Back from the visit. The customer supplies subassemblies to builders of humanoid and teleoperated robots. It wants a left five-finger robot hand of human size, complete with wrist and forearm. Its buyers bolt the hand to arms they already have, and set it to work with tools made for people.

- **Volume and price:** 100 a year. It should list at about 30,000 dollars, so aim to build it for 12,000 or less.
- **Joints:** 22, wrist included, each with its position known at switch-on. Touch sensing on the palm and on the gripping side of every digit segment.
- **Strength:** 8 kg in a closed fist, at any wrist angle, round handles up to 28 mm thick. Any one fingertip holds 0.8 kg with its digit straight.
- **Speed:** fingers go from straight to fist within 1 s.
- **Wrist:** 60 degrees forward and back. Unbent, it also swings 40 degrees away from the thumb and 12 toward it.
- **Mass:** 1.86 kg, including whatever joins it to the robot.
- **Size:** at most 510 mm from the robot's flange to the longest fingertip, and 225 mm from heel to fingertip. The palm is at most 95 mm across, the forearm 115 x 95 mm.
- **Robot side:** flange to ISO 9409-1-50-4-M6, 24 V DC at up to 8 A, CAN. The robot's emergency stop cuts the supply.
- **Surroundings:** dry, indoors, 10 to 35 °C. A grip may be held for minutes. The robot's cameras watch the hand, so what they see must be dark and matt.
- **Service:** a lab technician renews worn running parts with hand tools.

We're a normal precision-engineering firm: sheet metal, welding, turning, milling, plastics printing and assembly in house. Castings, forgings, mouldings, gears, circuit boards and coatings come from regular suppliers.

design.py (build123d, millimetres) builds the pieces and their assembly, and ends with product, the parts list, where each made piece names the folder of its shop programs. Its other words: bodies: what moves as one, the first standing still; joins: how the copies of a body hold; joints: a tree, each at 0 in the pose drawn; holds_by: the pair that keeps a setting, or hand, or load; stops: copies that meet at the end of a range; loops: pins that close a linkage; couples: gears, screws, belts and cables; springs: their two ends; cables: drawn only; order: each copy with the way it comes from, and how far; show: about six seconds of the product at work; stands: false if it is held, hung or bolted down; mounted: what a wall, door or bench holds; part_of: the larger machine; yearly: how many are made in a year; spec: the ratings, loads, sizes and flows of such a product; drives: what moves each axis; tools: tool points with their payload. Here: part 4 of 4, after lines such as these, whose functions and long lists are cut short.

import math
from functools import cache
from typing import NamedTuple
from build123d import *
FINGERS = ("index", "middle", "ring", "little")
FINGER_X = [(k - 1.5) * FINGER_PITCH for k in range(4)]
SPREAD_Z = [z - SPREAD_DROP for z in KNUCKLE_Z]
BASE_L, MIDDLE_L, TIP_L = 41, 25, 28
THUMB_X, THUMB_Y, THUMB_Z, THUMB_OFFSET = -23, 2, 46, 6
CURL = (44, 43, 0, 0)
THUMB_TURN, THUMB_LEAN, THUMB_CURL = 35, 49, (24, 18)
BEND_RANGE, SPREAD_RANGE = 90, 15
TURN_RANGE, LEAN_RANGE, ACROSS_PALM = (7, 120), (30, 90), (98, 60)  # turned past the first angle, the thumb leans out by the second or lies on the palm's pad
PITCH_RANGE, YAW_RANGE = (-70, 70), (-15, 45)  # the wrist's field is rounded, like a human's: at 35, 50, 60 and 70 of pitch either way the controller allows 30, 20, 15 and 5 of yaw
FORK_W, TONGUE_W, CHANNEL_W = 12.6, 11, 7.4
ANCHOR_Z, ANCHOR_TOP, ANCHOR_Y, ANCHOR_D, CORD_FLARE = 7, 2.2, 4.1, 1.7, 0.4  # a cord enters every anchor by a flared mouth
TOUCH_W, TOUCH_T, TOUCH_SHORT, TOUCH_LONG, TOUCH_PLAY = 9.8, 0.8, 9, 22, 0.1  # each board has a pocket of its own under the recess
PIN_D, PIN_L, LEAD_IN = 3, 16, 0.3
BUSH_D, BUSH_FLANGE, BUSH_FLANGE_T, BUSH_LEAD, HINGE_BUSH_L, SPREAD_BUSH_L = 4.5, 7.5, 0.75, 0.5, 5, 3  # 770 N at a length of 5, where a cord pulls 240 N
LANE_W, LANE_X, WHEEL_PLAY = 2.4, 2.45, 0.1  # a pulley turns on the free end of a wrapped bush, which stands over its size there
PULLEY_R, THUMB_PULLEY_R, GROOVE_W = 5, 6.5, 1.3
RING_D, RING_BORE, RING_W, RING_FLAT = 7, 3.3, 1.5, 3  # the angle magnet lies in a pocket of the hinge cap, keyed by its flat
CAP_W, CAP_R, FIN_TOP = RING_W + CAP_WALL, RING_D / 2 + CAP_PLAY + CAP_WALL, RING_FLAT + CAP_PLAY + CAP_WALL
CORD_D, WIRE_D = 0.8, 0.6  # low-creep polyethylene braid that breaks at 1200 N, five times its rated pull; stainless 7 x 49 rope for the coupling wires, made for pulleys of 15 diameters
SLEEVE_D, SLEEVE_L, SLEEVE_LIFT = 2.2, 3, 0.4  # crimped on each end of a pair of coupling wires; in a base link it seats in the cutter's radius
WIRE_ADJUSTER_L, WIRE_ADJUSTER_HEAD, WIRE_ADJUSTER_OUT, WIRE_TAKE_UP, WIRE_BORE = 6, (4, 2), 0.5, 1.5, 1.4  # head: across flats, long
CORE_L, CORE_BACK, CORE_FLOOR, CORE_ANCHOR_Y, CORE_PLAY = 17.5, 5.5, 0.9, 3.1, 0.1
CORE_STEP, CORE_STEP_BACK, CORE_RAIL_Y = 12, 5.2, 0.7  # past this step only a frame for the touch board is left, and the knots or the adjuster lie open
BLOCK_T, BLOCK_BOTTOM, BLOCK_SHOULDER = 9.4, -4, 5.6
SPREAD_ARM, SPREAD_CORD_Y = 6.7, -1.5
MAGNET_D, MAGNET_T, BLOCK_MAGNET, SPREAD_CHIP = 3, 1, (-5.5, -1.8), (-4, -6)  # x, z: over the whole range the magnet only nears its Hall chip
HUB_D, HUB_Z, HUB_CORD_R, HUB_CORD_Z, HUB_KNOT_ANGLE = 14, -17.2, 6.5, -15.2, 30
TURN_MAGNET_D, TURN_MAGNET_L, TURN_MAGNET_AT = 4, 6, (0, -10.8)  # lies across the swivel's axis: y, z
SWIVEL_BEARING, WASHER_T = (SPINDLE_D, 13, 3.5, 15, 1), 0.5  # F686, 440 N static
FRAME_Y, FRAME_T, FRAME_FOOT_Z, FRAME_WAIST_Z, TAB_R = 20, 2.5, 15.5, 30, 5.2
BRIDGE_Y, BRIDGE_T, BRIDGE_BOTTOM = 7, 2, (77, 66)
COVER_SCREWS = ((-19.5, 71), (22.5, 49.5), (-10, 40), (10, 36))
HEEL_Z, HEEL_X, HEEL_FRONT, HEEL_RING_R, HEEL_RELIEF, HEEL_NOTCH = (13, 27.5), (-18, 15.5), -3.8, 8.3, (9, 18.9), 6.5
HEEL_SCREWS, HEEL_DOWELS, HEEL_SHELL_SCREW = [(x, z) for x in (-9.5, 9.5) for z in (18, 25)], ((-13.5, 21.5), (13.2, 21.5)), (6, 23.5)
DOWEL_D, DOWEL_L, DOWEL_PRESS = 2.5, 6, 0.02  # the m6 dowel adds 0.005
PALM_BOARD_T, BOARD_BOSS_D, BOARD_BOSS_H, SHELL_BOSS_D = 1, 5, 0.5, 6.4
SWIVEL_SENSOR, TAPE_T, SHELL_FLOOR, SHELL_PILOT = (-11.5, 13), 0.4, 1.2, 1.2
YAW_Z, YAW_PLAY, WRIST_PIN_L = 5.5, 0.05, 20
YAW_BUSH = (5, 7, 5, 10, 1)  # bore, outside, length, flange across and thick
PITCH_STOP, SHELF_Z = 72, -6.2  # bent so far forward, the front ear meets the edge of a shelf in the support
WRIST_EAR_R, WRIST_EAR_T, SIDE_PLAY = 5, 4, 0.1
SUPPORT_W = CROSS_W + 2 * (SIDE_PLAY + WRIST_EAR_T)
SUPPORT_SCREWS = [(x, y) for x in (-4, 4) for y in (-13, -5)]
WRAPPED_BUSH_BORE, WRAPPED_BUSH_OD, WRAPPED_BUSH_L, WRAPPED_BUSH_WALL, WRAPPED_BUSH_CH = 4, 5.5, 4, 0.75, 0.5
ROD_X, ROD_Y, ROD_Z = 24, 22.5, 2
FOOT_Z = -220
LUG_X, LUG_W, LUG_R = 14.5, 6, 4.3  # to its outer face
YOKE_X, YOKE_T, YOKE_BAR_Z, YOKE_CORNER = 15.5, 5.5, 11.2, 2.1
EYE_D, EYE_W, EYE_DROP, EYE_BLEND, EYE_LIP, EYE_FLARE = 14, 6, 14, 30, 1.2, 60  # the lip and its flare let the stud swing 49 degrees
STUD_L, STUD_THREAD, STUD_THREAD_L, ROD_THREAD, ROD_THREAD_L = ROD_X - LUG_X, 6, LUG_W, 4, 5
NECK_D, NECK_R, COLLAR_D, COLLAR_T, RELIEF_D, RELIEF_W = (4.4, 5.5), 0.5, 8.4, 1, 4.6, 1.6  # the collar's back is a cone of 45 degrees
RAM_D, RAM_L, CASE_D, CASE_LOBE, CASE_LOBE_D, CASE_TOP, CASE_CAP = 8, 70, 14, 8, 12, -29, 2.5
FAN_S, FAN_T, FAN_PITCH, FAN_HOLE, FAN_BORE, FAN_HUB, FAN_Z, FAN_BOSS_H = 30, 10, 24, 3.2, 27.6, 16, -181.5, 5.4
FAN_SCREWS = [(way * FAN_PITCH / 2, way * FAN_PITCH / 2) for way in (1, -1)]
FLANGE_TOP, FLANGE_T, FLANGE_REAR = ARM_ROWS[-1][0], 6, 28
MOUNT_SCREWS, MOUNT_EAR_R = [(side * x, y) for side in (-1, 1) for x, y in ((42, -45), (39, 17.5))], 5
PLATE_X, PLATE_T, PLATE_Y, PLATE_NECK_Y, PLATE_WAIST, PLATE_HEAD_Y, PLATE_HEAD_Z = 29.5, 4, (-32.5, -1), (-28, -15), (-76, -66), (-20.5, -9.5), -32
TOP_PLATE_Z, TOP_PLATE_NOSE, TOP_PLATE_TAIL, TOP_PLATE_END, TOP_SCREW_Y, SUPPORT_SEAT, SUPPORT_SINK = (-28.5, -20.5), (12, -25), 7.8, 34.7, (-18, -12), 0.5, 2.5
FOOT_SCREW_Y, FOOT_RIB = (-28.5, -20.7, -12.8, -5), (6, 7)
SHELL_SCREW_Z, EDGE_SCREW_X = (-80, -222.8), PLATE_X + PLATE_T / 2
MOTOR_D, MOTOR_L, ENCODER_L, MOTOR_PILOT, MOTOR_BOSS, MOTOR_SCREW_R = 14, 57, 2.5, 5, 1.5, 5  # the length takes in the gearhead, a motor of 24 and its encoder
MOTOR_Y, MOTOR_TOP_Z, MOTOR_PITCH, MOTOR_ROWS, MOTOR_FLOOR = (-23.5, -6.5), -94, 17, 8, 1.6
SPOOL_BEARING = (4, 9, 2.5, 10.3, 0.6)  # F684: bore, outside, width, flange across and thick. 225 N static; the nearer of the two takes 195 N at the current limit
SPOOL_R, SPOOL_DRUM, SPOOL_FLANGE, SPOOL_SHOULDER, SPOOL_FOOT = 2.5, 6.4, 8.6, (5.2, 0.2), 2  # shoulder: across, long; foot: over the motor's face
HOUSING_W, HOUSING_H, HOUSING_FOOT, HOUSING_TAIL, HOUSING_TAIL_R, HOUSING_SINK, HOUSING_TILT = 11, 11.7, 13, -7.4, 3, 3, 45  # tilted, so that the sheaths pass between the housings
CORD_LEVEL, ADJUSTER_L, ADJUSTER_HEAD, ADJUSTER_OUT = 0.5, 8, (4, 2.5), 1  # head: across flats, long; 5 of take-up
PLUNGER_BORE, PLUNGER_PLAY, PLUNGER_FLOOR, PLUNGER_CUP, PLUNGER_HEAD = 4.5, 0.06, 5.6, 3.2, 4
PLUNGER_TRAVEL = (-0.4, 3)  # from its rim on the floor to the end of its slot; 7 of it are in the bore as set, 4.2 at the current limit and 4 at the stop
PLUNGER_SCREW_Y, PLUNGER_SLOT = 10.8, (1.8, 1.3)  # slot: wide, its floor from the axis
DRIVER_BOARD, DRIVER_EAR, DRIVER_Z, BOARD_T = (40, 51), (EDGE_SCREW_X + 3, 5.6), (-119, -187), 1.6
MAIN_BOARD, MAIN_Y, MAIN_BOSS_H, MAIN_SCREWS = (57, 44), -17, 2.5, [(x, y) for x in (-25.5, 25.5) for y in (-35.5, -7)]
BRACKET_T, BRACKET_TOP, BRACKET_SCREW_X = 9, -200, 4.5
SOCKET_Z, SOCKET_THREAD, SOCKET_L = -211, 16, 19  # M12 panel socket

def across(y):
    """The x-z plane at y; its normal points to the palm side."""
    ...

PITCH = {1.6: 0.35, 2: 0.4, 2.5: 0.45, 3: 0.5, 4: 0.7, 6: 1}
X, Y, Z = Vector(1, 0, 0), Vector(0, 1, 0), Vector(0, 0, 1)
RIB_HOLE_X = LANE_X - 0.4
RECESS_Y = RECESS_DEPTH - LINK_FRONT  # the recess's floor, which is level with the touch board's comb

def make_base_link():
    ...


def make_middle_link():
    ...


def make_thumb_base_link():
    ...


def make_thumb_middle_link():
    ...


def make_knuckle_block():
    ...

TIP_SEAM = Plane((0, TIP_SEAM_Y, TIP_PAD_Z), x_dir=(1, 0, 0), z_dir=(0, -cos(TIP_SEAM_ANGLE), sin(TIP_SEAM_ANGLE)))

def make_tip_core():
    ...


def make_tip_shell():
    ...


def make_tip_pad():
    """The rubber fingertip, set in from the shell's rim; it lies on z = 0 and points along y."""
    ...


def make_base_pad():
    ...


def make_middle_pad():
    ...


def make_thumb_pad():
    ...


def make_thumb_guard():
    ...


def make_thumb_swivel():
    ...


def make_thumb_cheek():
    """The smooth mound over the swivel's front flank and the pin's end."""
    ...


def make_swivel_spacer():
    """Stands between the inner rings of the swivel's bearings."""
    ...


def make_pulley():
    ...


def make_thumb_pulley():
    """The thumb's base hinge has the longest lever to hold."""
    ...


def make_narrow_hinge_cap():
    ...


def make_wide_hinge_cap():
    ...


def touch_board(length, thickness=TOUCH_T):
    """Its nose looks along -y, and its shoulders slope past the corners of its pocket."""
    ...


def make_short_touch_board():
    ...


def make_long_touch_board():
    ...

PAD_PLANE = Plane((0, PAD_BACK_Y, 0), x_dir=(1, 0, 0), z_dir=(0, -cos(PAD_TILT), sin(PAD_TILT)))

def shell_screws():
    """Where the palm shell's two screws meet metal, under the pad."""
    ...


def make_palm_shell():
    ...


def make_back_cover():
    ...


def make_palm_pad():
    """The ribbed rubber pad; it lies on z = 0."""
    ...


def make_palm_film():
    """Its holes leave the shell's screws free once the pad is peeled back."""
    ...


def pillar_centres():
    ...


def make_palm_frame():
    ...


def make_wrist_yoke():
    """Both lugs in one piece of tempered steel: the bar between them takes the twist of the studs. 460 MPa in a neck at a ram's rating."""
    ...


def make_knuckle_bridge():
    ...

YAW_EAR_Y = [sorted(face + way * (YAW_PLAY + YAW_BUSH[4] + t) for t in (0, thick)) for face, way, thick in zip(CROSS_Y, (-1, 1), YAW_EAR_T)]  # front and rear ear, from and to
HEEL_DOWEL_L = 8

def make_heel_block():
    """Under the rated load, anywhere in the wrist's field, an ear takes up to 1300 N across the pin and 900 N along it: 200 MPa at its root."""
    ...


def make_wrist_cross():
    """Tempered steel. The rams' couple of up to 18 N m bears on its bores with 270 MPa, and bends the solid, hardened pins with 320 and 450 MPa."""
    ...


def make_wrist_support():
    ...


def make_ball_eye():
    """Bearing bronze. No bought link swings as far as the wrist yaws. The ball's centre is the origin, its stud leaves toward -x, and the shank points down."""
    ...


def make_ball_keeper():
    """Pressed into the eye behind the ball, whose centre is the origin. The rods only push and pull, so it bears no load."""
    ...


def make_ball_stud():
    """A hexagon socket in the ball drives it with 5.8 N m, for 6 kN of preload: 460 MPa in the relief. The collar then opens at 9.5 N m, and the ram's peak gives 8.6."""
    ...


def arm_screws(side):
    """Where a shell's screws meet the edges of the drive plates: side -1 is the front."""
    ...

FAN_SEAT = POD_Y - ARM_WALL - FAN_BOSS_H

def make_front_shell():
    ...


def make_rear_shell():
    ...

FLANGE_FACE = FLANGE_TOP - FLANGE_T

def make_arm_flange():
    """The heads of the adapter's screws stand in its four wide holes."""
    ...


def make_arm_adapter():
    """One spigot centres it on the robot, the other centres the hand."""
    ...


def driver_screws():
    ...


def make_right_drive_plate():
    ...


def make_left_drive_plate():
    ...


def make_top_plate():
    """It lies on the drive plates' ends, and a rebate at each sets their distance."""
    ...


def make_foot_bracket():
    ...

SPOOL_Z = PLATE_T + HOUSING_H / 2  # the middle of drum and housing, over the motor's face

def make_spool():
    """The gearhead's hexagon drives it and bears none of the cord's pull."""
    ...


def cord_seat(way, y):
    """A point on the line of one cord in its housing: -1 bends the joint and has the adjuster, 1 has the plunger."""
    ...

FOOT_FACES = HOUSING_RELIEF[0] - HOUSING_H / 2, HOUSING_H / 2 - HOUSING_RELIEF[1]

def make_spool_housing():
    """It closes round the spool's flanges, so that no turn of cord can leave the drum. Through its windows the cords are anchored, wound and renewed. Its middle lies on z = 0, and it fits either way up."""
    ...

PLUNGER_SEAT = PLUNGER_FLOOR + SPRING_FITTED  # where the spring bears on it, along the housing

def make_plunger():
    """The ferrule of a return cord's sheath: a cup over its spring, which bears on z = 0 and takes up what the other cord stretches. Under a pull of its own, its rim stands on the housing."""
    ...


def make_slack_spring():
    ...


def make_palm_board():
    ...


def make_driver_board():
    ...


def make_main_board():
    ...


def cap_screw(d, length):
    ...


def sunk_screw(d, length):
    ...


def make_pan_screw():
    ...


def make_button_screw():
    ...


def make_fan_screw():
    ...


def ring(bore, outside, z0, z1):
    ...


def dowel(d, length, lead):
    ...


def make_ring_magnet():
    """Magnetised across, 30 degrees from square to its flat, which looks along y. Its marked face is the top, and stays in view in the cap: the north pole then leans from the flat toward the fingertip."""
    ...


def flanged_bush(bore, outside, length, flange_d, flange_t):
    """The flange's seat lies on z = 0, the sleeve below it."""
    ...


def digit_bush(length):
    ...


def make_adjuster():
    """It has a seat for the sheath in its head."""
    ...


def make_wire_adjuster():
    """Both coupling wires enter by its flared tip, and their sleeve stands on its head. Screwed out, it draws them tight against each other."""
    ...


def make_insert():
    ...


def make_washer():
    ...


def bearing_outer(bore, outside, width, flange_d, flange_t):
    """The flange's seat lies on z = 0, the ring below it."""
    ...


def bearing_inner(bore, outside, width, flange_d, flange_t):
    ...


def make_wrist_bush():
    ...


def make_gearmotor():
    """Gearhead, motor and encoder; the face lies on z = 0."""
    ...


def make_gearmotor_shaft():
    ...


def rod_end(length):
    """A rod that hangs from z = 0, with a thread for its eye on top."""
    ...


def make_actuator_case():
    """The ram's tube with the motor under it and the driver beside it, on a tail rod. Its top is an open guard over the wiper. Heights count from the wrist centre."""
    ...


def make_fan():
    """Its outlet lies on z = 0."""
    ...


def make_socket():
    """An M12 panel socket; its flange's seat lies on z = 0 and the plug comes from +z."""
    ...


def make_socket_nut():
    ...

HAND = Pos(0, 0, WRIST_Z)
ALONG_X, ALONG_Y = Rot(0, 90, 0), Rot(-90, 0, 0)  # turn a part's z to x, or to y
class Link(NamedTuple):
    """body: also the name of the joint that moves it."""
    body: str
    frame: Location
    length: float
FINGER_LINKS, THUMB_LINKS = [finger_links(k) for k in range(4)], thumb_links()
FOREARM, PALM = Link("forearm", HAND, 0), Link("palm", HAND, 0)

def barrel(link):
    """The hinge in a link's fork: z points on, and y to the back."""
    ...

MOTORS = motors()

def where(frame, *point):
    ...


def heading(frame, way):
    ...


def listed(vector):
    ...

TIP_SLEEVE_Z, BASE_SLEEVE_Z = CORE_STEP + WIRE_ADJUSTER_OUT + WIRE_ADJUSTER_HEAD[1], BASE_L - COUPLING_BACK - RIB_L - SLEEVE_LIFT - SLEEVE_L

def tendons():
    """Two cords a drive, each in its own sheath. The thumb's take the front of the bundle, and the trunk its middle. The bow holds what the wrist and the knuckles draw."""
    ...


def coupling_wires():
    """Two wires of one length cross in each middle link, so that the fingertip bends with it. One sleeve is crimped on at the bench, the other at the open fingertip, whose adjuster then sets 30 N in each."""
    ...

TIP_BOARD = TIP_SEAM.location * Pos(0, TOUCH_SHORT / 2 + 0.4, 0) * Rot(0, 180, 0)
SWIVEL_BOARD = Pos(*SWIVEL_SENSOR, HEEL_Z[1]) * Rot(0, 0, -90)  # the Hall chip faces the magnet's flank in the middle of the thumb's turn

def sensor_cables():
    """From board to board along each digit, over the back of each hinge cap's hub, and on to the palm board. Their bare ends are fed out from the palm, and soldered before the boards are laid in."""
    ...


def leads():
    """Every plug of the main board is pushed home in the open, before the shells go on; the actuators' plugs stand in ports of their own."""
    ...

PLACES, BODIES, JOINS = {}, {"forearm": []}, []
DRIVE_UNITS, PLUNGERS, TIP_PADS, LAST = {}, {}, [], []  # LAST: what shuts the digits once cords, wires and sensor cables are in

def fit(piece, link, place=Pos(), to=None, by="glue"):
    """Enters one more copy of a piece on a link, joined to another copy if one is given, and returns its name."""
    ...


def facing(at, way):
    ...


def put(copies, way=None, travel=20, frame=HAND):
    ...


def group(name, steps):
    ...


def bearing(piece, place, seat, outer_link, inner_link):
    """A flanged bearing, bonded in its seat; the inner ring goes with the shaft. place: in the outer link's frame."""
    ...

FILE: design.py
def tongue(seat, link, passing):
    """Each bush is pressed through its ear and on into its pulley, which turns on it. passing: sheaths run over this hinge, and one ear takes the short bush of a spread joint, which leaves room for the cap's saddle."""
    hinge, steps = link._replace(frame=link.frame * ALONG_X), []
    for side, wheel in ((1, "Thumb pulley" if link.body == "thumb base" else "Pulley"), (-1, None if passing else "Pulley")):
        if wheel:
            steps.append(put(fit(wheel, hinge, Pos(0, 0, side * LANE_X)), -Z, 12, link.frame))
        steps.append(put(fit("Hinge bush" if wheel else "Spread bush", link, facing((side * TONGUE_W / 2, 0, 0), side * X), seat, "press"), side * X, 6, link.frame))
    return steps


def fingertip(tip, coupled):
    """coupled: it has the adjuster of the coupling wires, which is reached again by prising the shell off."""
    core = fit("Tip core", tip)
    steps, lane_at = [put(core), *tongue(core, tip, False)], lambda z: Pos(-RIB_HOLE_X, CORE_ANCHOR_Y, z)
    if coupled:
        steps.append(put(fit("Wire adjuster", tip, lane_at(CORE_STEP + WIRE_ADJUSTER_OUT)), Z, 12, tip.frame))
        LAST.append(put(fit("Wire sleeve", tip, lane_at(TIP_SLEEVE_Z)), Z, 6, tip.frame))
    board = fit("Short touch board", tip, TIP_BOARD, core)
    shell = fit("Tip shell", tip, to=core, by="snap")
    TIP_PADS.append(fit("Tip pad", tip, TIP_SEAM.location, shell))
    LAST.extend([put(board, TIP_SEAM.z_dir, 5, tip.frame), group(f"{tip.body} cover", [put(shell), put(TIP_PADS[-1], TIP_SEAM.z_dir, 5, tip.frame)]), put(f"@{tip.body} cover", Z, 25, tip.frame)])
    return steps


def dressed(piece, pad, link, passing):
    """A link with its bushes and pulleys. Its touch board is bedded in its pocket with peelable silicone, and is lifted with the pad for a new cord."""
    body, seat = fit(piece, link), Pos(0, RECESS_Y, link.length / 2)
    board = fit("Short touch board" if link.length == MIDDLE_L else "Long touch board", link, seat * ALONG_Y * Rot(0, 0, 180), body)
    rubber = fit(pad, link, seat * Rot(90, 0, 0), body, "snap")
    LAST.extend([put(board, -Y, 5, link.frame), put(rubber, -Y, 5, link.frame)])
    return body, [put(body), *tongue(body, link, passing)]


def hinged(fork, parent, child, steps, passing):
    """Beds the cap with its magnet on the fork's fin, sets the child over it, and presses the pin through all three."""
    axis = barrel(parent)
    cap, pin = fit("Wide hinge cap" if passing else "Narrow hinge cap", axis, to=fork), fit("Hinge pin", axis, ALONG_X * Pos(0, 0, -PIN_L / 2), fork, "press")
    magnet = fit("Ring magnet", axis, ALONG_X * Pos(0, 0, (CAP_W - RING_W) / 2), cap)
    return [group(f"{child.body} cap", [put(cap), put(magnet, X, 4, axis.frame)]), put(f"@{child.body} cap", -Y, 14, axis.frame),
            group(child.body, steps), put(f"@{child.body}", Z, 20, child.frame), put(pin, X, 20, child.frame)]


def finger(k):
    root, base, middle, tip = FINGER_LINKS[k]
    fork, steps = dressed("Middle link", "Middle pad", middle, False)
    outer = steps + hinged(fork, middle, tip, fingertip(tip, True), False)
    LAST.append(put(fit("Wire sleeve", base, Pos(-RIB_HOLE_X, ANCHOR_Y, BASE_SLEEVE_Z)), -Y, 14, base.frame))
    fork, steps = dressed("Base link", "Base pad", base, True)
    inner = steps + hinged(fork, base, middle, outer, False)
    block = fit("Knuckle block", root)
    pin = fit("Hinge pin", root, Pos(0, -PIN_L / 2, 0) * ALONG_Y, block, "press")
    magnet = fit("Disc magnet", root, facing((BLOCK_MAGNET[0], -BLOCK_T / 2, BLOCK_MAGNET[1]), Y), block)
    return [group(root.body, [put(block), put(pin, Y), put(magnet, -Y, 5), *hinged(block, root, base, inner, True)]), put(f"@{root.body}", -Y, 25)]


def thumb(heel):
    root, base, middle, tip = THUMB_LINKS
    fork, steps = dressed("Thumb middle link", "Thumb pad", middle, True)
    outer = steps + hinged(fork, middle, tip, fingertip(tip, False), False)
    fork, steps = dressed("Thumb base link", "Thumb pad", base, True)
    inner = steps + [put(fit("Thumb guard", base, to=fork), Y, 5, base.frame)] + hinged(fork, base, middle, outer, True)
    swivel = fit("Thumb swivel", root)
    magnet = fit("Turn magnet", root, facing((-TURN_MAGNET_L / 2, *TURN_MAGNET_AT), X), swivel)
    under = lambda drop: facing((0, 0, HEEL_RELIEF[1] - SWIVEL_BEARING[4] - THUMB_Z - drop), -Z)
    lower, upper = (bearing("Swivel bearing", facing((THUMB_X, THUMB_Y, z), way), heel, PALM, root) for z, way in ((HEEL_RELIEF[1], -Z), (HEEL_Z[1], Z)))
    steps = [put(swivel), put(magnet, X, 15, root.frame), *hinged(swivel, root, base, inner, True), put(fit("Thumb cheek", root, to=swivel), -X, 5, root.frame)]
    return [lower, put(fit("Swivel spacer", root, Pos(0, 0, (HEEL_Z[1] + HEEL_RELIEF[1]) / 2 - THUMB_Z)), Z, 10), upper, group(root.body, steps), put(f"@{root.body}", Z, 15),
            put(fit("Washer", root, under(0)), -Z, 10), put(fit("Button screw", root, under(WASHER_T)), -Z, 10)]


def screws(piece, link, seats, way, travel=12):
    return put([fit(piece, link, facing(seat, way)) for seat in seats], way, travel)


CROSS = Link("cross", HAND, 0)


def yaw_joint(heel):
    """The bushes are pressed in from between the ears, where their flanges take the thrust. The pin is pressed through the cross, and turns in both."""
    bushes = [{"put": [fit("Yaw bush", PALM, facing((0, y, YAW_Z), way * Y), heel, "press")], "path": [[0, way * (YAW_BUSH[2] - 0.5), 0], [0, 0, -12]]} for y, way in ((YAW_EAR_Y[0][1], 1), (YAW_EAR_Y[1][0], -1))]
    cross, start = fit("Wrist cross", CROSS), (YAW_EAR_Y[0][0] + YAW_EAR_Y[1][1] - WRIST_PIN_L) / 2
    return [*bushes, put(cross, -Z, 12), put(fit("Yaw pin", CROSS, facing((0, start, YAW_Z), Y), cross, "press"), -Y, 22)]


def hand():
    frame, bridge, heel = (fit(piece, PALM) for piece in ("Palm frame", "Knuckle bridge", "Heel block"))
    centres, back = pillar_centres(), FRAME_Y + FRAME_T
    bushes = lambda plate, y, way: put([fit("Spread bush", PALM, facing((x, y, z), way), plate, "press") for x, z in zip(FINGER_X, SPREAD_Z)], way, 5)
    dowels = lambda piece, block, places, y: put([fit(piece, PALM, facing((x, y, z), -Y), block, "press") for x, z in places], Y, 8)
    tape = fit("Mounting tape", PALM, SWIVEL_BOARD, heel)
    sensor = fit("Short touch board", PALM, SWIVEL_BOARD * Pos(0, 0, TAPE_T), tape)
    board_y = BRIDGE_Y - BOARD_BOSS_H
    return [
        put(frame), bushes(frame, FRAME_Y, -Y), *(step for k in range(4) for step in finger(k)),
        group("bridge", [put(bridge), bushes(bridge, BRIDGE_Y + BRIDGE_T, Y), dowels("Dowel", bridge, centres[::4], back)]), put("@bridge", -Y, 15),
        screws("Bridge screw", PALM, [(x, back, z) for x, z in centres[1:4]], Y),
        put(fit("Palm board", PALM, across(board_y).location), -Y, 10), screws("Pan screw", PALM, [(x, board_y - PALM_BOARD_T, z) for x, z in centres[1:4:2]], -Y),
        group("heel", [put(heel), dowels("Heel dowel", heel, HEEL_DOWELS, FRAME_Y + HEEL_DOWEL_L / 2 + 0.5), *yaw_joint(heel), put(tape, Z, 5), put(sensor, Z, 5), *thumb(heel)]), put("@heel", -Y, 40),
        put(fit("Wrist yoke", PALM), Y, 12), screws("Heel screw", PALM, [(x, FRAME_Y + YOKE_T, z) for x, z in HEEL_SCREWS], Y, 14),
    ]


def covers():
    cover, shell = fit("Back cover", PALM), fit("Palm shell", PALM)
    inserts = [fit("Insert", PALM, facing((x, FRAME_Y + FRAME_T, z), -Y), cover, "press") for x, z in COVER_SCREWS]  # knurled, and melted in
    swung = {"put": ["@cover"], "turn": {"at": listed(where(HAND, -44, 10, 0)), "axis": [0, 0, 1], "angle": 25}, "path": [[-45, 0, 0]]}  # hooks in behind the thumb
    film = fit("Touch film", PALM, PAD_PLANE.location, shell)
    return [group("cover", [put(cover), put(inserts, -Y, 6)]), swung, screws("Cover screw", PALM, [(x, FRAME_Y, z) for x, z in COVER_SCREWS], -Y, 35),
            group("shell", [put(shell), put(film, -Y, 6)]), {"put": ["@shell"], "path": [[0, -18, 0], [25, -25, 0]]},  # the film is plugged in while the shell is held off
            screws("Pan screw", PALM, [(x, y - SHELL_FLOOR, z) for x, y, z in shell_screws()], -Y),
            put(fit("Palm pad", PALM, PAD_PLANE.location, film), -Y, 6)]  # the pad lies on peelable tape


def spool_unit(motor):
    """A housing with its spool, both bearings, the adjuster, and the sprung plunger with its stop screw."""
    still, along = motor.housing, lambda way, y: Pos(cord_seat(way, y)) * ALONG_Y
    housing = fit("Spool housing", still)
    lower, upper = (bearing("Spool bearing", facing((0, 0, side * HOUSING_H / 2), side * Z), housing, still, motor.spool) for side in (-1, 1))
    adjuster, spring, plunger = fit("Adjuster", still, along(-1, HOUSING_FOOT + ADJUSTER_OUT)), fit("Slack spring", still, along(1, PLUNGER_FLOOR)), fit("Plunger", motor.plunger, along(1, PLUNGER_SEAT))
    stop = fit("Plunger screw", still, facing((SPOOL_R, PLUNGER_SCREW_Y, FOOT_FACES[0]), -Z))
    PLUNGERS[motor.joint] = spring, plunger, housing, stop
    return [put(housing), lower, put(fit("Spool", motor.spool), Z, 16, still.frame), upper, *(put(copy, Y, 9, still.frame) for copy in (adjuster, spring, plunger)), put(stop, -Z, 6, still.frame)]


def drive_pack(side, piece):
    """A plate with its eight motors and spool units."""
    steps, units, out = [put(fit(piece, FOREARM))], [], side * X
    for motor in (motor for motor in MOTORS if motor.side == side):
        still = Link("forearm", motor.frame, 0)
        DRIVE_UNITS[motor.joint] = [fit("Gearmotor", still), fit("Gearmotor shaft", motor.spool, Pos(0, 0, -SPOOL_Z))]
        steps += [put(DRIVE_UNITS[motor.joint], -out, 20), put([fit("Motor screw", still, Pos(0, way * MOTOR_SCREW_R, MOTOR_FLOOR)) for way in (1, -1)], out, 8)]
        units += [group(f"{motor.joint} unit", spool_unit(motor)), put(f"@{motor.joint} unit", out, 12),
                  put(fit("Housing screw", motor.housing, facing((0, HOUSING_TAIL, side * (HOUSING_H / 2 - HOUSING_SINK)), side * Z)), out, 16)]
    return [group(piece.lower(), steps + units), put(f"@{piece.lower()}", -Y, 45)]


def forearm():
    flange, deck, rib = fit("Arm flange", FOREARM), FLANGE_TOP + MAIN_BOSS_H, PLATE_X + PLATE_T + FOOT_RIB[0]
    plate, support = fit("Top plate", FOREARM), fit("Wrist support", FOREARM)
    bushes = [put(fit("Wrist bush", FOREARM, facing((side * (SUPPORT_W / 2 - WRIST_EAR_T), 0, 0), side * X), support, "press"), side * X, 5) for side in (1, -1)]
    seat = lambda way: facing((0, ROD_Y + way * BRACKET_T / 2, SOCKET_Z), way * Y)
    return [
        put(flange), put(fit("Main board", FOREARM, Pos(0, MAIN_Y, deck)), Z, 10), screws("Pan screw", FOREARM, [(x, y, deck + BOARD_T) for x, y in MAIN_SCREWS], Z),
        group("foot", [put(fit("Foot bracket", FOREARM)), put(fit("Supply socket", FOREARM, seat(1)), Y, 22), put(fit("Socket nut", FOREARM, seat(-1)), -Y, 15)]), put("@foot", Z, 15),
        screws("Frame screw", FOREARM, [(x, ROD_Y, FLANGE_FACE + 3.2) for x in (-BRACKET_SCREW_X, BRACKET_SCREW_X)], -Z, 14),
        *drive_pack(1, "Right drive plate"), *drive_pack(-1, "Left drive plate"),
        *(screws("Frame screw", FOREARM, [(side * rib, y, FLANGE_TOP + FOOT_RIB[1] / 2) for y in FOOT_SCREW_Y], side * X) for side in (1, -1)),
        group("support", [put(support), *bushes, put(plate, -Z, 10), screws("Frame screw", FOREARM, [(x, y, TOP_PLATE_Z[0] + SUPPORT_SINK) for x, y in SUPPORT_SCREWS], -Z, 14)]), put("@support", Z, 10),
        screws("Plate screw", FOREARM, [(side * EDGE_SCREW_X, y, TOP_PLATE_Z[1]) for side in (1, -1) for y in TOP_SCREW_Y], Z, 14),
        put([fit("Driver board", FOREARM, Pos(0, 0, z) * across(PLATE_Y[0]).location) for z in DRIVER_Z], -Y, 10),
        screws("Pan screw", FOREARM, [(x, PLATE_Y[0] - BOARD_T, z) for x, z in driver_screws()], -Y),
    ]


def wrist():
    """With the hand on the forearm, the cords are run and the digits shut."""
    steps = [group("hand", hand()), put("@hand", Z, 15)]
    return [*steps, put(fit("Pitch pin", CROSS, Pos(-WRIST_PIN_L / 2, 0, 0) * ALONG_X, "Wrist cross-1", "press"), X, 22), *LAST]


def arm_cover(side, name):
    return [put(name, side * Y, 60), screws("Pan screw", FOREARM, [(x, y + side * SHELL_FLOOR, z) for x, y, z in arm_screws(side)], side * Y, 20)]


def rear_shell():
    face = FAN_SEAT - FAN_T
    fan = fit("Fan", FOREARM, Pos(0, face, FAN_Z) * ALONG_Y)
    return [group("rear", [put(fit("Rear shell", FOREARM)), put(fan, -Y, 20), screws("Fan screw", FOREARM, [(x, face, FAN_Z - y) for x, y in FAN_SCREWS], -Y, 20)]), *arm_cover(1, "@rear")]


def actuator(side, name):
    """Both eyes are screwed onto it. Each stud then goes through its eye into its thread, turned by a key in the ball, and pliers press the keeper in after it."""
    axis, outward = HAND * Pos(side * ROD_X, ROD_Y, 0), Rot(0, 0, 90 - 90 * side)
    case, ram = Link(f"{name} case", axis, 0), Link(f"{name} ram", axis, 0)
    DRIVE_UNITS[name] = [fit("Actuator case", case), fit("Actuator ram", ram, Pos(0, 0, ROD_Z - EYE_DROP))]
    rod, balls = [put(DRIVE_UNITS[name])], []
    for link, holder, place in ((ram, PALM, Pos(0, 0, ROD_Z) * outward), (case, FOREARM, Pos(0, 0, FOOT_Z) * outward * Rot(180, 0, 0))):
        eye, frame = fit("Ball eye", link, place), axis * place
        rod.append(put(eye, Z, 10, frame))
        balls += [put(fit("Ball stud", holder._replace(frame=frame), ALONG_X), X, 40, frame), put(fit("Ball keeper", link, place * ALONG_X, eye, "press"), X, 25, frame)]
    return [group(name, rod), put(f"@{name}", Y, 30), *balls]


def adapter():
    return [put(fit("Arm adapter", FOREARM), -Z, 10),
            *({"put": [fit("Mount screw", FOREARM, Pos(x, y, FLANGE_TOP))], "path": [[0, 0, 13], [0, math.copysign(20, y), 0]]} for x, y in MOUNT_SCREWS)]


ORDER = [*forearm(), *wrist(), *covers(), *rear_shell(), *actuator(1, "right"), *actuator(-1, "left"), *arm_cover(-1, fit("Front shell", FOREARM)), *adapter()]

if __name__ == "__main__":
    def copies(name, piece):
        return [place * piece for place in PLACES[name]]

    assembly = Compound(children=[
        *copies("Arm adapter", make_arm_adapter()),  # Arm adapter
        *copies("Arm flange", make_arm_flange()),  # Arm flange
        *copies("Right drive plate", make_right_drive_plate()),  # Right drive plate
        *copies("Left drive plate", make_left_drive_plate()),  # Left drive plate
        *copies("Top plate", make_top_plate()),  # Top plate
        *copies("Wrist support", make_wrist_support()),  # Wrist support
        *copies("Foot bracket", make_foot_bracket()),  # Foot bracket
        *copies("Front shell", make_front_shell()),  # Front shell
        *copies("Rear shell", make_rear_shell()),  # Rear shell
        *copies("Spool", make_spool()),  # Spool
        *copies("Spool housing", make_spool_housing()),  # Spool housing
        *copies("Plunger", make_plunger()),  # Plunger
        *copies("Slack spring", make_slack_spring()),  # Slack spring
        *copies("Main board", make_main_board()),  # Main board
        *copies("Driver board", make_driver_board()),  # Driver board
        *copies("Wrist cross", make_wrist_cross()),  # Wrist cross
        *copies("Wrist yoke", make_wrist_yoke()),  # Wrist yoke
        *copies("Ball eye", make_ball_eye()),  # Ball eye
        *copies("Ball keeper", make_ball_keeper()),  # Ball keeper
        *copies("Ball stud", make_ball_stud()),  # Ball stud
        *copies("Heel block", make_heel_block()),  # Heel block
        *copies("Palm frame", make_palm_frame()),  # Palm frame
        *copies("Knuckle bridge", make_knuckle_bridge()),  # Knuckle bridge
        *copies("Palm board", make_palm_board()),  # Palm board
        *copies("Back cover", make_back_cover()),  # Back cover
        *copies("Palm shell", make_palm_shell()),  # Palm shell
        *copies("Palm pad", make_palm_pad()),  # Palm pad
        *copies("Knuckle block", make_knuckle_block()),  # Knuckle block
        *copies("Base link", make_base_link()),  # Base link
        *copies("Middle link", make_middle_link()),  # Middle link
        *copies("Thumb swivel", make_thumb_swivel()),  # Thumb swivel
        *copies("Thumb base link", make_thumb_base_link()),  # Thumb base link
        *copies("Thumb middle link", make_thumb_middle_link()),  # Thumb middle link
        *copies("Thumb guard", make_thumb_guard()),  # Thumb guard
        *copies("Thumb cheek", make_thumb_cheek()),  # Thumb cheek
        *copies("Narrow hinge cap", make_narrow_hinge_cap()),  # Narrow hinge cap
        *copies("Wide hinge cap", make_wide_hinge_cap()),  # Wide hinge cap
        *copies("Tip core", make_tip_core()),  # Tip core
        *copies("Tip shell", make_tip_shell()),  # Tip shell
        *copies("Tip pad", make_tip_pad()),  # Tip pad
        *copies("Base pad", make_base_pad()),  # Base pad
        *copies("Middle pad", make_middle_pad()),  # Middle pad
        *copies("Thumb pad", make_thumb_pad()),  # Thumb pad
        *copies("Short touch board", make_short_touch_board()),  # Short touch board
        *copies("Long touch board", make_long_touch_board()),  # Long touch board
        *copies("Pulley", make_pulley()),  # Pulley
        *copies("Thumb pulley", make_thumb_pulley()),  # Thumb pulley
        *copies("Swivel spacer", make_swivel_spacer()),  # Swivel spacer
        *copies("Gearmotor", make_gearmotor()),  # Gearmotor
        *copies("Gearmotor shaft", make_gearmotor_shaft()),  # Gearmotor shaft
        *copies("Actuator case", make_actuator_case()),  # Actuator case
        *copies("Actuator ram", rod_end(RAM_L)),  # Actuator ram
        *copies("Fan", make_fan()),  # Fan

        *copies("Socket nut", make_socket_nut()),  # Socket nut
        *copies("Ring magnet", make_ring_magnet()),  # Ring magnet
        *copies("Disc magnet", dowel(MAGNET_D, MAGNET_T, 0.15)),  # Disc magnet
        *copies("Turn magnet", dowel(TURN_MAGNET_D, TURN_MAGNET_L, 0.2)),  # Turn magnet
        *copies("Adjuster", make_adjuster()),  # Adjuster
        *copies("Wire adjuster", make_wire_adjuster()),  # Wire adjuster
        *copies("Wire sleeve", ring(2 * WIRE_D + 0.1, SLEEVE_D, 0, SLEEVE_L)),  # Wire sleeve
        *copies("Insert", make_insert()),  # Insert
        *copies("Washer", make_washer()),  # Washer
        *copies("Pan screw", make_pan_screw()),  # Pan screw
        *copies("Button screw", make_button_screw()),  # Button screw
        *copies("Fan screw", make_fan_screw()),  # Fan screw
        *copies("Supply socket", make_socket()),  # Supply socket
        *copies("Touch film", make_palm_film()),  # Touch film
        *copies("Mounting tape", touch_board(TOUCH_SHORT, TAPE_T)),  # Mounting tape
        *copies("Wrist bush", make_wrist_bush()),  # Wrist bush
        *copies("Yaw bush", flanged_bush(*YAW_BUSH)),  # Yaw bush
        *copies("Hinge bush", digit_bush(HINGE_BUSH_L)),  # Hinge bush
        *copies("Spread bush", digit_bush(SPREAD_BUSH_L)),  # Spread bush
        *copies("Spool bearing outer ring", bearing_outer(*SPOOL_BEARING)),  # Spool bearing outer ring
        *copies("Spool bearing inner ring", bearing_inner(*SPOOL_BEARING)),  # Spool bearing inner ring
        *copies("Swivel bearing outer ring", bearing_outer(*SWIVEL_BEARING)),  # Swivel bearing outer ring
        *copies("Swivel bearing inner ring", bearing_inner(*SWIVEL_BEARING)),  # Swivel bearing inner ring
        *copies("Hinge pin", dowel(PIN_D, PIN_L, LEAD_IN)),  # Hinge pin
        *copies("Pitch pin", dowel(WRAPPED_BUSH_BORE, WRIST_PIN_L, 0.4)),  # Pitch pin
        *copies("Yaw pin", dowel(YAW_BUSH[0], WRIST_PIN_L, 0.5)),  # Yaw pin
        *copies("Dowel", dowel(DOWEL_D, DOWEL_L, 0.25)),  # Dowel
        *copies("Heel dowel", dowel(DOWEL_D, HEEL_DOWEL_L, 0.25)),  # Heel dowel
        *copies("Motor screw", cap_screw(1.6, 4)),  # Motor screw
        *copies("Plunger screw", cap_screw(1.6, 3)),  # Plunger screw
        *copies("Housing screw", cap_screw(2, 12)),  # Housing screw
        *copies("Plate screw", cap_screw(2.5, 12)),  # Plate screw
        *copies("Mount screw", cap_screw(4, 12)),  # Mount screw
        *copies("Frame screw", cap_screw(3, 10)),  # Frame screw
        *copies("Heel screw", sunk_screw(3, 12)),  # Heel screw
        *copies("Bridge screw", sunk_screw(2.5, 6)),  # Bridge screw
        *copies("Cover screw", sunk_screw(2, 5)),  # Cover screw
    ])


def made(name, material, finish):
    return {"folder": name.lower().replace(" ", "_"), "material": material, "finish": finish, **({"threads": STUD_THREADS[name]} if name in STUD_THREADS else {})}


def bought(name, material, grams, finish=None, **more):
    return {"bought": name, "material": material, "grams": grams, "finish": finish or material, **more}


def thread(male, d, start, end, pitch=None):
    return {"male": male, "d": d, "pitch": pitch or PITCH[d], "from": list(start), "to": list(end)}


def hinge(name, parent, child, frame, axis, ends=None):
    return {"name": name, "type": "hinge", "on": parent, "moves": child, "at": listed(frame.position), "axis": listed(heading(frame, axis)), **({"range": list(ends)} if ends else {})}


def digit_joints(links, axis, ranges):
    parents = ["palm", *(link.body for link in links)]
    return [room_for(hinge(link.body, parent, link.body, link.frame, X if k else axis, ends)) for k, (link, parent, ends) in enumerate(zip(links, parents, ranges))]


def room_for(joint):
    """A finger swings sideways once its neighbours have made way; the thumb crosses the palm, and curls fully, once it leans out."""
    name, kind = joint["name"].split()
    if kind == "spread":
        return {**joint, "after": {f"{other} spread": math.copysign(SPREAD_RANGE, k - FINGERS.index(name)) for k, other in enumerate(FINGERS) if other != name}}
    return {**joint, "after": {"thumb base": -20}} if joint["name"] in ("thumb turn", "thumb curl") else joint


def bent(curl):
    return -curl, BEND_RANGE - curl


def pull_left(joint):
    """The share of a cord's pull that its sheath's bends leave, with the digit half bent."""
    degrees = {"thumb turn": 660, "thumb base": 670, "thumb curl": 810, "thumb tip": 830}.get(joint, 750 if joint.endswith("curl") else 550)
    return math.exp(-SHEATH_FRICTION * math.radians(degrees))


def arm_of(joint):
    """The radius at which a joint's cords pull."""
    return {"thumb turn": HUB_CORD_R, "thumb base": THUMB_PULLEY_R}.get(joint, SPREAD_ARM if joint.endswith("spread") else PULLEY_R)


MOTOR_RATED, MOTOR_PEAK, MOTOR_RPM = 0.6, 0.72, 45  # N m at the gearhead, at 0.25 A and at the bridges' limit of 0.3 A
SHEATH_FRICTION = 0.05  # polyethylene on its liner
RAM_SPEED, RAM_STROKE = 22, (-24, 26)
RAM_MEAN = (550, 660)  # N, rated and peak: one ram gives 750 and 900, slowly, and the controller holds the mean of the two to this
GEARMOTOR = "planetary gear motor 16 x 57, 24 V 6 W, 45 rpm, 0.6 N m: high-torque 16 mm gearhead of four stages on a 14 mm coreless motor, with encoder and hexagon shaft"
ACTUATOR = "servo linear actuator with roller screw and 16 mm brushless motor, 24 V 24 W, 750 N, 22 mm/s up to 550 N, stroke 50, with driver and absolute encoder"
BUSH_LINING, BLACK_STEEL = "mild steel strip with sintered bronze and PTFE lining", "blackened steel"
STUD_THREADS = {
    "Ball stud": [thread(True, STUD_THREAD, (0, 0, -STUD_L - RELIEF_W), (0, 0, -STUD_L - STUD_THREAD_L))],
    **{name: [thread(False, STUD_THREAD, (side * LUG_X, ROD_Y, z), (side * (LUG_X - STUD_THREAD_L), ROD_Y, z)) for side in (1, -1)] for name, z in (("Wrist yoke", ROD_Z), ("Foot bracket", FOOT_Z))},
}
MILLED, FRAME, PRINTED, RUBBER, BOARD = ("aluminium 7075-T6", "#232325 anodised"), ("aluminium 6061-T6", "#232325 anodised"), ("PA12", "#2a2a2c plastic"), ("rubber NBR", "#1c1c1d plastic"), ("FR4", "green plastic")
MADE = {
    MILLED: ("Knuckle block", "Base link", "Middle link", "Tip core", "Thumb swivel", "Thumb base link", "Thumb middle link", "Palm frame", "Knuckle bridge", "Heel block", "Wrist support", "Top plate", "Foot bracket"),
    FRAME: ("Right drive plate", "Left drive plate", "Arm flange", "Arm adapter"),
    ("aluminium 7075-T6", "aluminium"): ("Spool housing",),
    ("alloy steel 42CrMo4", BLACK_STEEL): ("Wrist cross", "Wrist yoke", "Ball stud"),  # as sold, at 30 HRC
    ("steel C45", BLACK_STEEL): ("Spool",),
    ("spring steel", "steel"): ("Slack spring",),
    ("phosphor bronze", "#232325 blackened"): ("Ball eye", "Ball keeper"),
    ("brass C360", "#232325 blackened"): ("Pulley", "Thumb pulley"),
    ("brass C360", "brass"): ("Swivel spacer", "Plunger"),
    PRINTED: ("Tip shell", "Thumb guard", "Thumb cheek", "Narrow hinge cap", "Wide hinge cap", "Palm shell", "Back cover", "Front shell", "Rear shell"),
    RUBBER: ("Base pad", "Middle pad", "Thumb pad", "Tip pad", "Palm pad"),  # the digits' pads in a carbon-filled compound that conducts under pressure
    ("FR4", "black plastic"): ("Short touch board", "Long touch board"),  # their noses lie open at the hinges
    BOARD: ("Palm board", "Driver board", "Main board"),
}


def grip(base, curl, spread=0):
    """All four fingers alike, in degrees from the straight hand; spread fans them out."""
    return {f"{name} {joint}": value for k, name in enumerate(FINGERS) for joint, value in (("spread", spread * (k - 1.5) / 1.5), ("base", base), ("curl", curl - CURL[k]))}


def thumb_at(turn, lean, curl, tip):
    return {"thumb turn": turn - THUMB_TURN, "thumb base": THUMB_LEAN - lean, "thumb curl": curl - THUMB_CURL[0], "thumb tip": tip - THUMB_CURL[1]}


product = {
    "name": "Five-finger tendon hand with forearm and push-rod wrist",
    "yearly": 100,
    "pieces": {
        **{name: made(name, *kind) for kind, names in MADE.items() for name in names},
        "Gearmotor": bought(GEARMOTOR, "steel", 51, threads=[thread(False, 1.6, (0, y, 0), (0, y, -3.2)) for y in (-MOTOR_SCREW_R, MOTOR_SCREW_R)]),
        "Gearmotor shaft": bought(GEARMOTOR, "steel", 0.7),
        "Actuator case": bought(ACTUATOR, "aluminium", 98, "#232325 anodised", threads=[thread(True, ROD_THREAD, (0, 0, FOOT_Z + EYE_DROP), (0, 0, FOOT_Z + EYE_DROP - ROD_THREAD_L))]),
        "Actuator ram": bought(ACTUATOR, "steel", 26, BLACK_STEEL, threads=[thread(True, ROD_THREAD, (0, 0, 0), (0, 0, ROD_THREAD_L))]),
        "Fan": bought("axial fan 30 x 30 x 10, 24 V 1 W, 7 m3/h", "pbt, glass-filled", 9, "black plastic"),
        "Hinge bush": bought("flanged composite bush 3 x 4.5 x 5, flange 7.5", BUSH_LINING, 0.45, "steel"),
        "Spread bush": bought("flanged composite bush 3 x 4.5 x 3, flange 7.5", BUSH_LINING, 0.33, "steel"),
        "Swivel bearing outer ring": bought("flanged ball bearing F686 6 x 13 x 3.5", "bearing steel", 1.5, "steel"),
        "Swivel bearing inner ring": bought("flanged ball bearing F686 6 x 13 x 3.5", "bearing steel", 0.7, "steel"),
        "Spool bearing outer ring": bought("flanged ball bearing F684 4 x 9 x 2.5", "bearing steel", 0.5, "steel"),
        "Spool bearing inner ring": bought("flanged ball bearing F684 4 x 9 x 2.5", "bearing steel", 0.2, "steel"),
        "Adjuster": bought("hollow cable adjuster M3 x 8 with locking patch", "stainless steel", 0.55, "steel", threads=[thread(True, 3, (0, 0, 0), (0, 0, -ADJUSTER_L))]),
        "Wire adjuster": bought("hollow cable adjuster M3 x 6, bore 1.4, with locking patch", "stainless steel", 0.4, "steel", threads=[thread(True, 3, (0, 0, 0), (0, 0, -WIRE_ADJUSTER_L))]),
        "Wire sleeve": bought("crimp stop sleeve 2.2 x 3, for two wire ropes of 0.6", "copper", 0.07),
        "Wrist bush": bought("wrapped composite bush 4 x 5.5 x 4", BUSH_LINING, 0.33, "#232325 paint"),  # on its outer end only
        "Yaw bush": bought("flanged composite bush 5 x 7 x 5, flange 10", BUSH_LINING, 1, BLACK_STEEL),
        "Hinge pin": bought("hardened dowel pin 3 h6 x 16", "hardened steel", 0.9, BLACK_STEEL),
        "Pitch pin": bought("hardened dowel pin 4 h6 x 20", "hardened steel", 1.95, BLACK_STEEL),
        "Yaw pin": bought("hardened dowel pin 5 h6 x 20", "hardened steel", 3.05, BLACK_STEEL),
        "Ring magnet": bought("neodymium ring magnet 7 x 3.3 x 1.5 with a flat, magnetised across at 30 deg, one face marked, epoxy coated", "neodymium", 0.33, "#232325 paint"),
        "Touch film": bought("force-sensing resistor film, three zones, with a lead and JST SH plug", "PET", 0.8, "black plastic"),
        "Mounting tape": bought("double-sided insulating tape 0.4, die-cut", "PET", 0.03, "clear"),
        "Supply socket": bought("M12 panel socket, L-coded, 5 poles, 63 V 16 A, with leads", "brass", 24, "#232325 paint", threads=[thread(True, SOCKET_THREAD, (0, 0, 0), (0, 0, -15), 1.5)]),
        "Socket nut": bought("panel nut M16 x 1.5", "brass", 2.8, "nickel", threads=[thread(False, SOCKET_THREAD, (0, 0, 0), (0, 0, 3), 1.5)]),
        "Disc magnet": {"bought": "MAGNET 3x1"},
        "Turn magnet": {"bought": "MAGNET 4x6"},
        "Dowel": {"bought": "ISO2338 2.5x6"},
        "Heel dowel": {"bought": "ISO2338 2.5x8"},
        "Insert": {"bought": "INSERT M2x3"},
        "Washer": {"bought": "ISO7089 M3"},
        "Motor screw": {"bought": "ISO4762 M1.6x4"},
        "Plunger screw": {"bought": "ISO4762 M1.6x3"},
        "Housing screw": {"bought": "ISO4762 M2x12"},
        "Plate screw": {"bought": "ISO4762 M2.5x12"},
        "Mount screw": {"bought": "ISO4762 M4x12", "finish": BLACK_STEEL},
        "Frame screw": {"bought": "ISO4762 M3x10"},
        "Heel screw": {"bought": "ISO10642 M3x12"},
        "Bridge screw": {"bought": "ISO10642 M2.5x6"},
        "Cover screw": {"bought": "ISO10642 M2x5"},
        "Pan screw": {"bought": "ISO7045 M2x6", "finish": BLACK_STEEL},
        "Button screw": {"bought": "ISO7380 M3x6"},
        "Fan screw": {"bought": "TAPPING 2.9x16"},
    },
    "bodies": BODIES,
    "joins": JOINS,  # glue on a bearing or magnet is retaining compound; screws in metal go in with medium threadlocker, which is not listed
    "joints": [
        hinge("wrist pitch", "forearm", "cross", HAND, X, PITCH_RANGE),
        hinge("wrist yaw", "cross", "palm", HAND * Pos(0, 0, YAW_Z), Y, YAW_RANGE),
        *(joint for links, curl in zip(FINGER_LINKS, CURL) for joint in digit_joints(links, Y, ((-SPREAD_RANGE, SPREAD_RANGE), bent(0), bent(curl), bent(curl)))),
        *digit_joints(THUMB_LINKS, Z, ([a - THUMB_TURN for a in TURN_RANGE], [THUMB_LEAN - a for a in LEAN_RANGE[::-1]], *map(bent, THUMB_CURL))),
        *(hinge(motor.spool.body, "forearm", motor.spool.body, motor.spool.frame, Z) for motor in MOTORS),
        *({"name": body, "type": "slide", "on": "forearm", "moves": body, "at": listed(where(frame, *cord_seat(1, PLUNGER_SEAT))), "axis": listed(heading(frame, Y)), "range": list(PLUNGER_TRAVEL), "holds_by": "load"}
          for motor in MOTORS for body, frame, _ in [motor.plunger]),  # the sheath holds it in against its spring
        *(joint for side, name in ((1, "right"), (-1, "left")) for joint in (
            {"name": f"{name} foot", "type": "ball", "on": "forearm", "moves": f"{name} case", "at": listed(where(HAND, side * ROD_X, ROD_Y, FOOT_Z)), "axis": [0, 0, 1], "range": [-10, 10]},
            {"name": f"{name} ram", "type": "slide", "on": f"{name} case", "moves": f"{name} ram", "at": listed(where(HAND, side * ROD_X, ROD_Y, CASE_TOP)), "axis": [0, 0, 1], "range": list(RAM_STROKE)})),
    ],
    "stops": [{"joint": "wrist pitch", "at": PITCH_STOP, "between": ["Heel block-1", "Wrist support-1"]},
              *({"joint": f"{joint} plunger", "at": at, "between": [plunger, stop]} for joint, (_, plunger, *stops) in PLUNGERS.items() for at, stop in zip(PLUNGER_TRAVEL, stops))],
    "springs": [{"copy": PLUNGERS[motor.joint][0], **{end: [link.body, listed(where(link.frame, *cord_seat(1, y)))] for end, link, y in (("from", motor.housing, PLUNGER_FLOOR), ("to", motor.plunger, PLUNGER_SEAT))}}
                for motor in MOTORS],
    "loops": [{"between": [f"{name} ram", "palm"], "type": "ball", "at": listed(where(HAND, side * ROD_X, ROD_Y, ROD_Z)), "axis": [1, 0, 0]} for side, name in ((1, "right"), (-1, "left"))],
    "couples": [  # without load: under its rated pull a cord stretches up to 2.3, which its motor winds in while the return cord's plunger takes up the slack
        *({"follows": f"{motor.joint} spool", "drive": motor.joint, "ratio": round(motor.side * arm_of(motor.joint) / SPOOL_R, 2), "cable": True} for motor in MOTORS),
        *({"follows": f"{name} tip", "drive": f"{name} curl", "ratio": 1, "cable": True} for name in FINGERS),
    ],
    "drives": [
        *({"joint": motor.joint, "by": DRIVE_UNITS[motor.joint], "rated": round(MOTOR_RATED * ratio * passed, 2), "peak": round(MOTOR_PEAK * ratio * passed, 2), "speed": round(6 * MOTOR_RPM / ratio)}
          for motor in MOTORS for ratio, passed in [(arm_of(motor.joint) / SPOOL_R, pull_left(motor.joint))]),
        # Both actuators work each wrist axis. The figures hold for the straight wrist. At the ends of the pitch the levers fall to about 7: with the 8 kg grip and the hand's own weight in the worst direction, one ram then holds 680 N and the two 440 N on average
        *({"joint": joint, "by": DRIVE_UNITS[name], "with": other, "rated": 2 * RAM_MEAN[0] * arm / 1000, "peak": 2 * RAM_MEAN[1] * arm / 1000, "speed": round(math.degrees(RAM_SPEED / arm))}
          for joint, other, name, arm in (("wrist pitch", "wrist yaw", "right", ROD_Y), ("wrist yaw", "wrist pitch", "left", ROD_X))),
    ],
    "tools": [
        {"on": "Palm pad-1", "at": listed(where(HAND, 0, -20, 75)), "payload_kg": 8},
        *({"on": pad, "at": listed(where(links[3].frame, 0, -6, TIP_L - 8)), "payload_kg": 0.8} for pad, links in zip(TIP_PADS, (*FINGER_LINKS, THUMB_LINKS))),
    ],
    # 24 V, 7 A peak, from the host through the supply socket to the main board (10 A fuse, surge diode), where each lead has a fuse of its own. The host's stop button cuts this rail, and with it every drive;
    # there are no brakes, so the host sets its load down before a planned stop.
    # 3.3 V, 0.3 A, from a step-down converter on the main board and on each driver board; 3.3 V, 0.15 A, from a converter on the palm board.
    # Host bus: CAN, the socket's second pair to the main board, where it ends in 120 ohms. Inner bus: CAN, in each lead that leaves the main board.
    # 16 gearmotors, 0.3 A peak each, with their encoders, which give the fine position (the Hall chips give the absolute angle): one six-core ribbon each to a driver board (four double bridges, a shunt for each motor).
    # Each driver board takes 2.4 A through an eight-core ribbon (4 A fuse), and lowers the motors' current when its thermistor in their air passes 60 C.
    # 2 wrist actuators, whose own drivers limit what they draw to 1 A each, with encoders of their own: one four-core lead each to the main board (1.25 A fuse).
    # The fan, 0.04 A, runs whenever the rail is on: two wires to the main board (0.25 A fuse). It draws air in by the flanks' vents, over motors and boards, and carries off the 25 W of a held fist with a rise of 20 K.
    # 15 touch boards (a touch comb, and a Hall chip for the hinge's magnet): an eight-core cable from board to board along each digit, to the palm board.
    # The thumb swivel's Hall board and the palm's touch film: a lead each to the palm board, which reads the four spread magnets itself and hangs on the trunk through the wrist (0.5 A fuse).
    "cables": [*tendons(), *coupling_wires(), *sensor_cables(), *leads()],
    "order": ORDER,
    "show": [
        {"move": {**grip(0, 0, 12), **thumb_at(20, 65, 0, 0), "wrist pitch": -25}, "seconds": 0.8},
        {"move": {**grip(55, 55), **thumb_at(55, 75, 25, 35), "wrist pitch": 0}, "seconds": 0.9},
        {"move": {"wrist pitch": 50}, "seconds": 1.1},
        {"move": {"wrist pitch": 0, "wrist yaw": 30}, "seconds": 1.2},
        {"move": {**grip(10, 10), **thumb_at(85, 65, 0, 10), "wrist yaw": 0}, "seconds": 0.9},
        {"move": {"index base": 50, "index curl": 30 - CURL[0], **thumb_at(85, 49.7, 10, 25)}, "seconds": 0.6},
        {"move": {"index base": 25, "thumb base": -10}, "seconds": 0.4},
        {"move": {motor.joint: 0 for motor in MOTORS}, "seconds": 0.7},
    ],
    "stands": False,
    "mounted": ["Arm adapter-1"],
    "part_of": "humanoid robot's arm",
    "spec": {"grams": 1800 + 60, "volts": 24, "mates": [["Arm adapter-1", "PCD 50"]], "loads": [{"on": "Palm pad-1", "newtons": 80, "way": [0, 1, 0]}]},
}
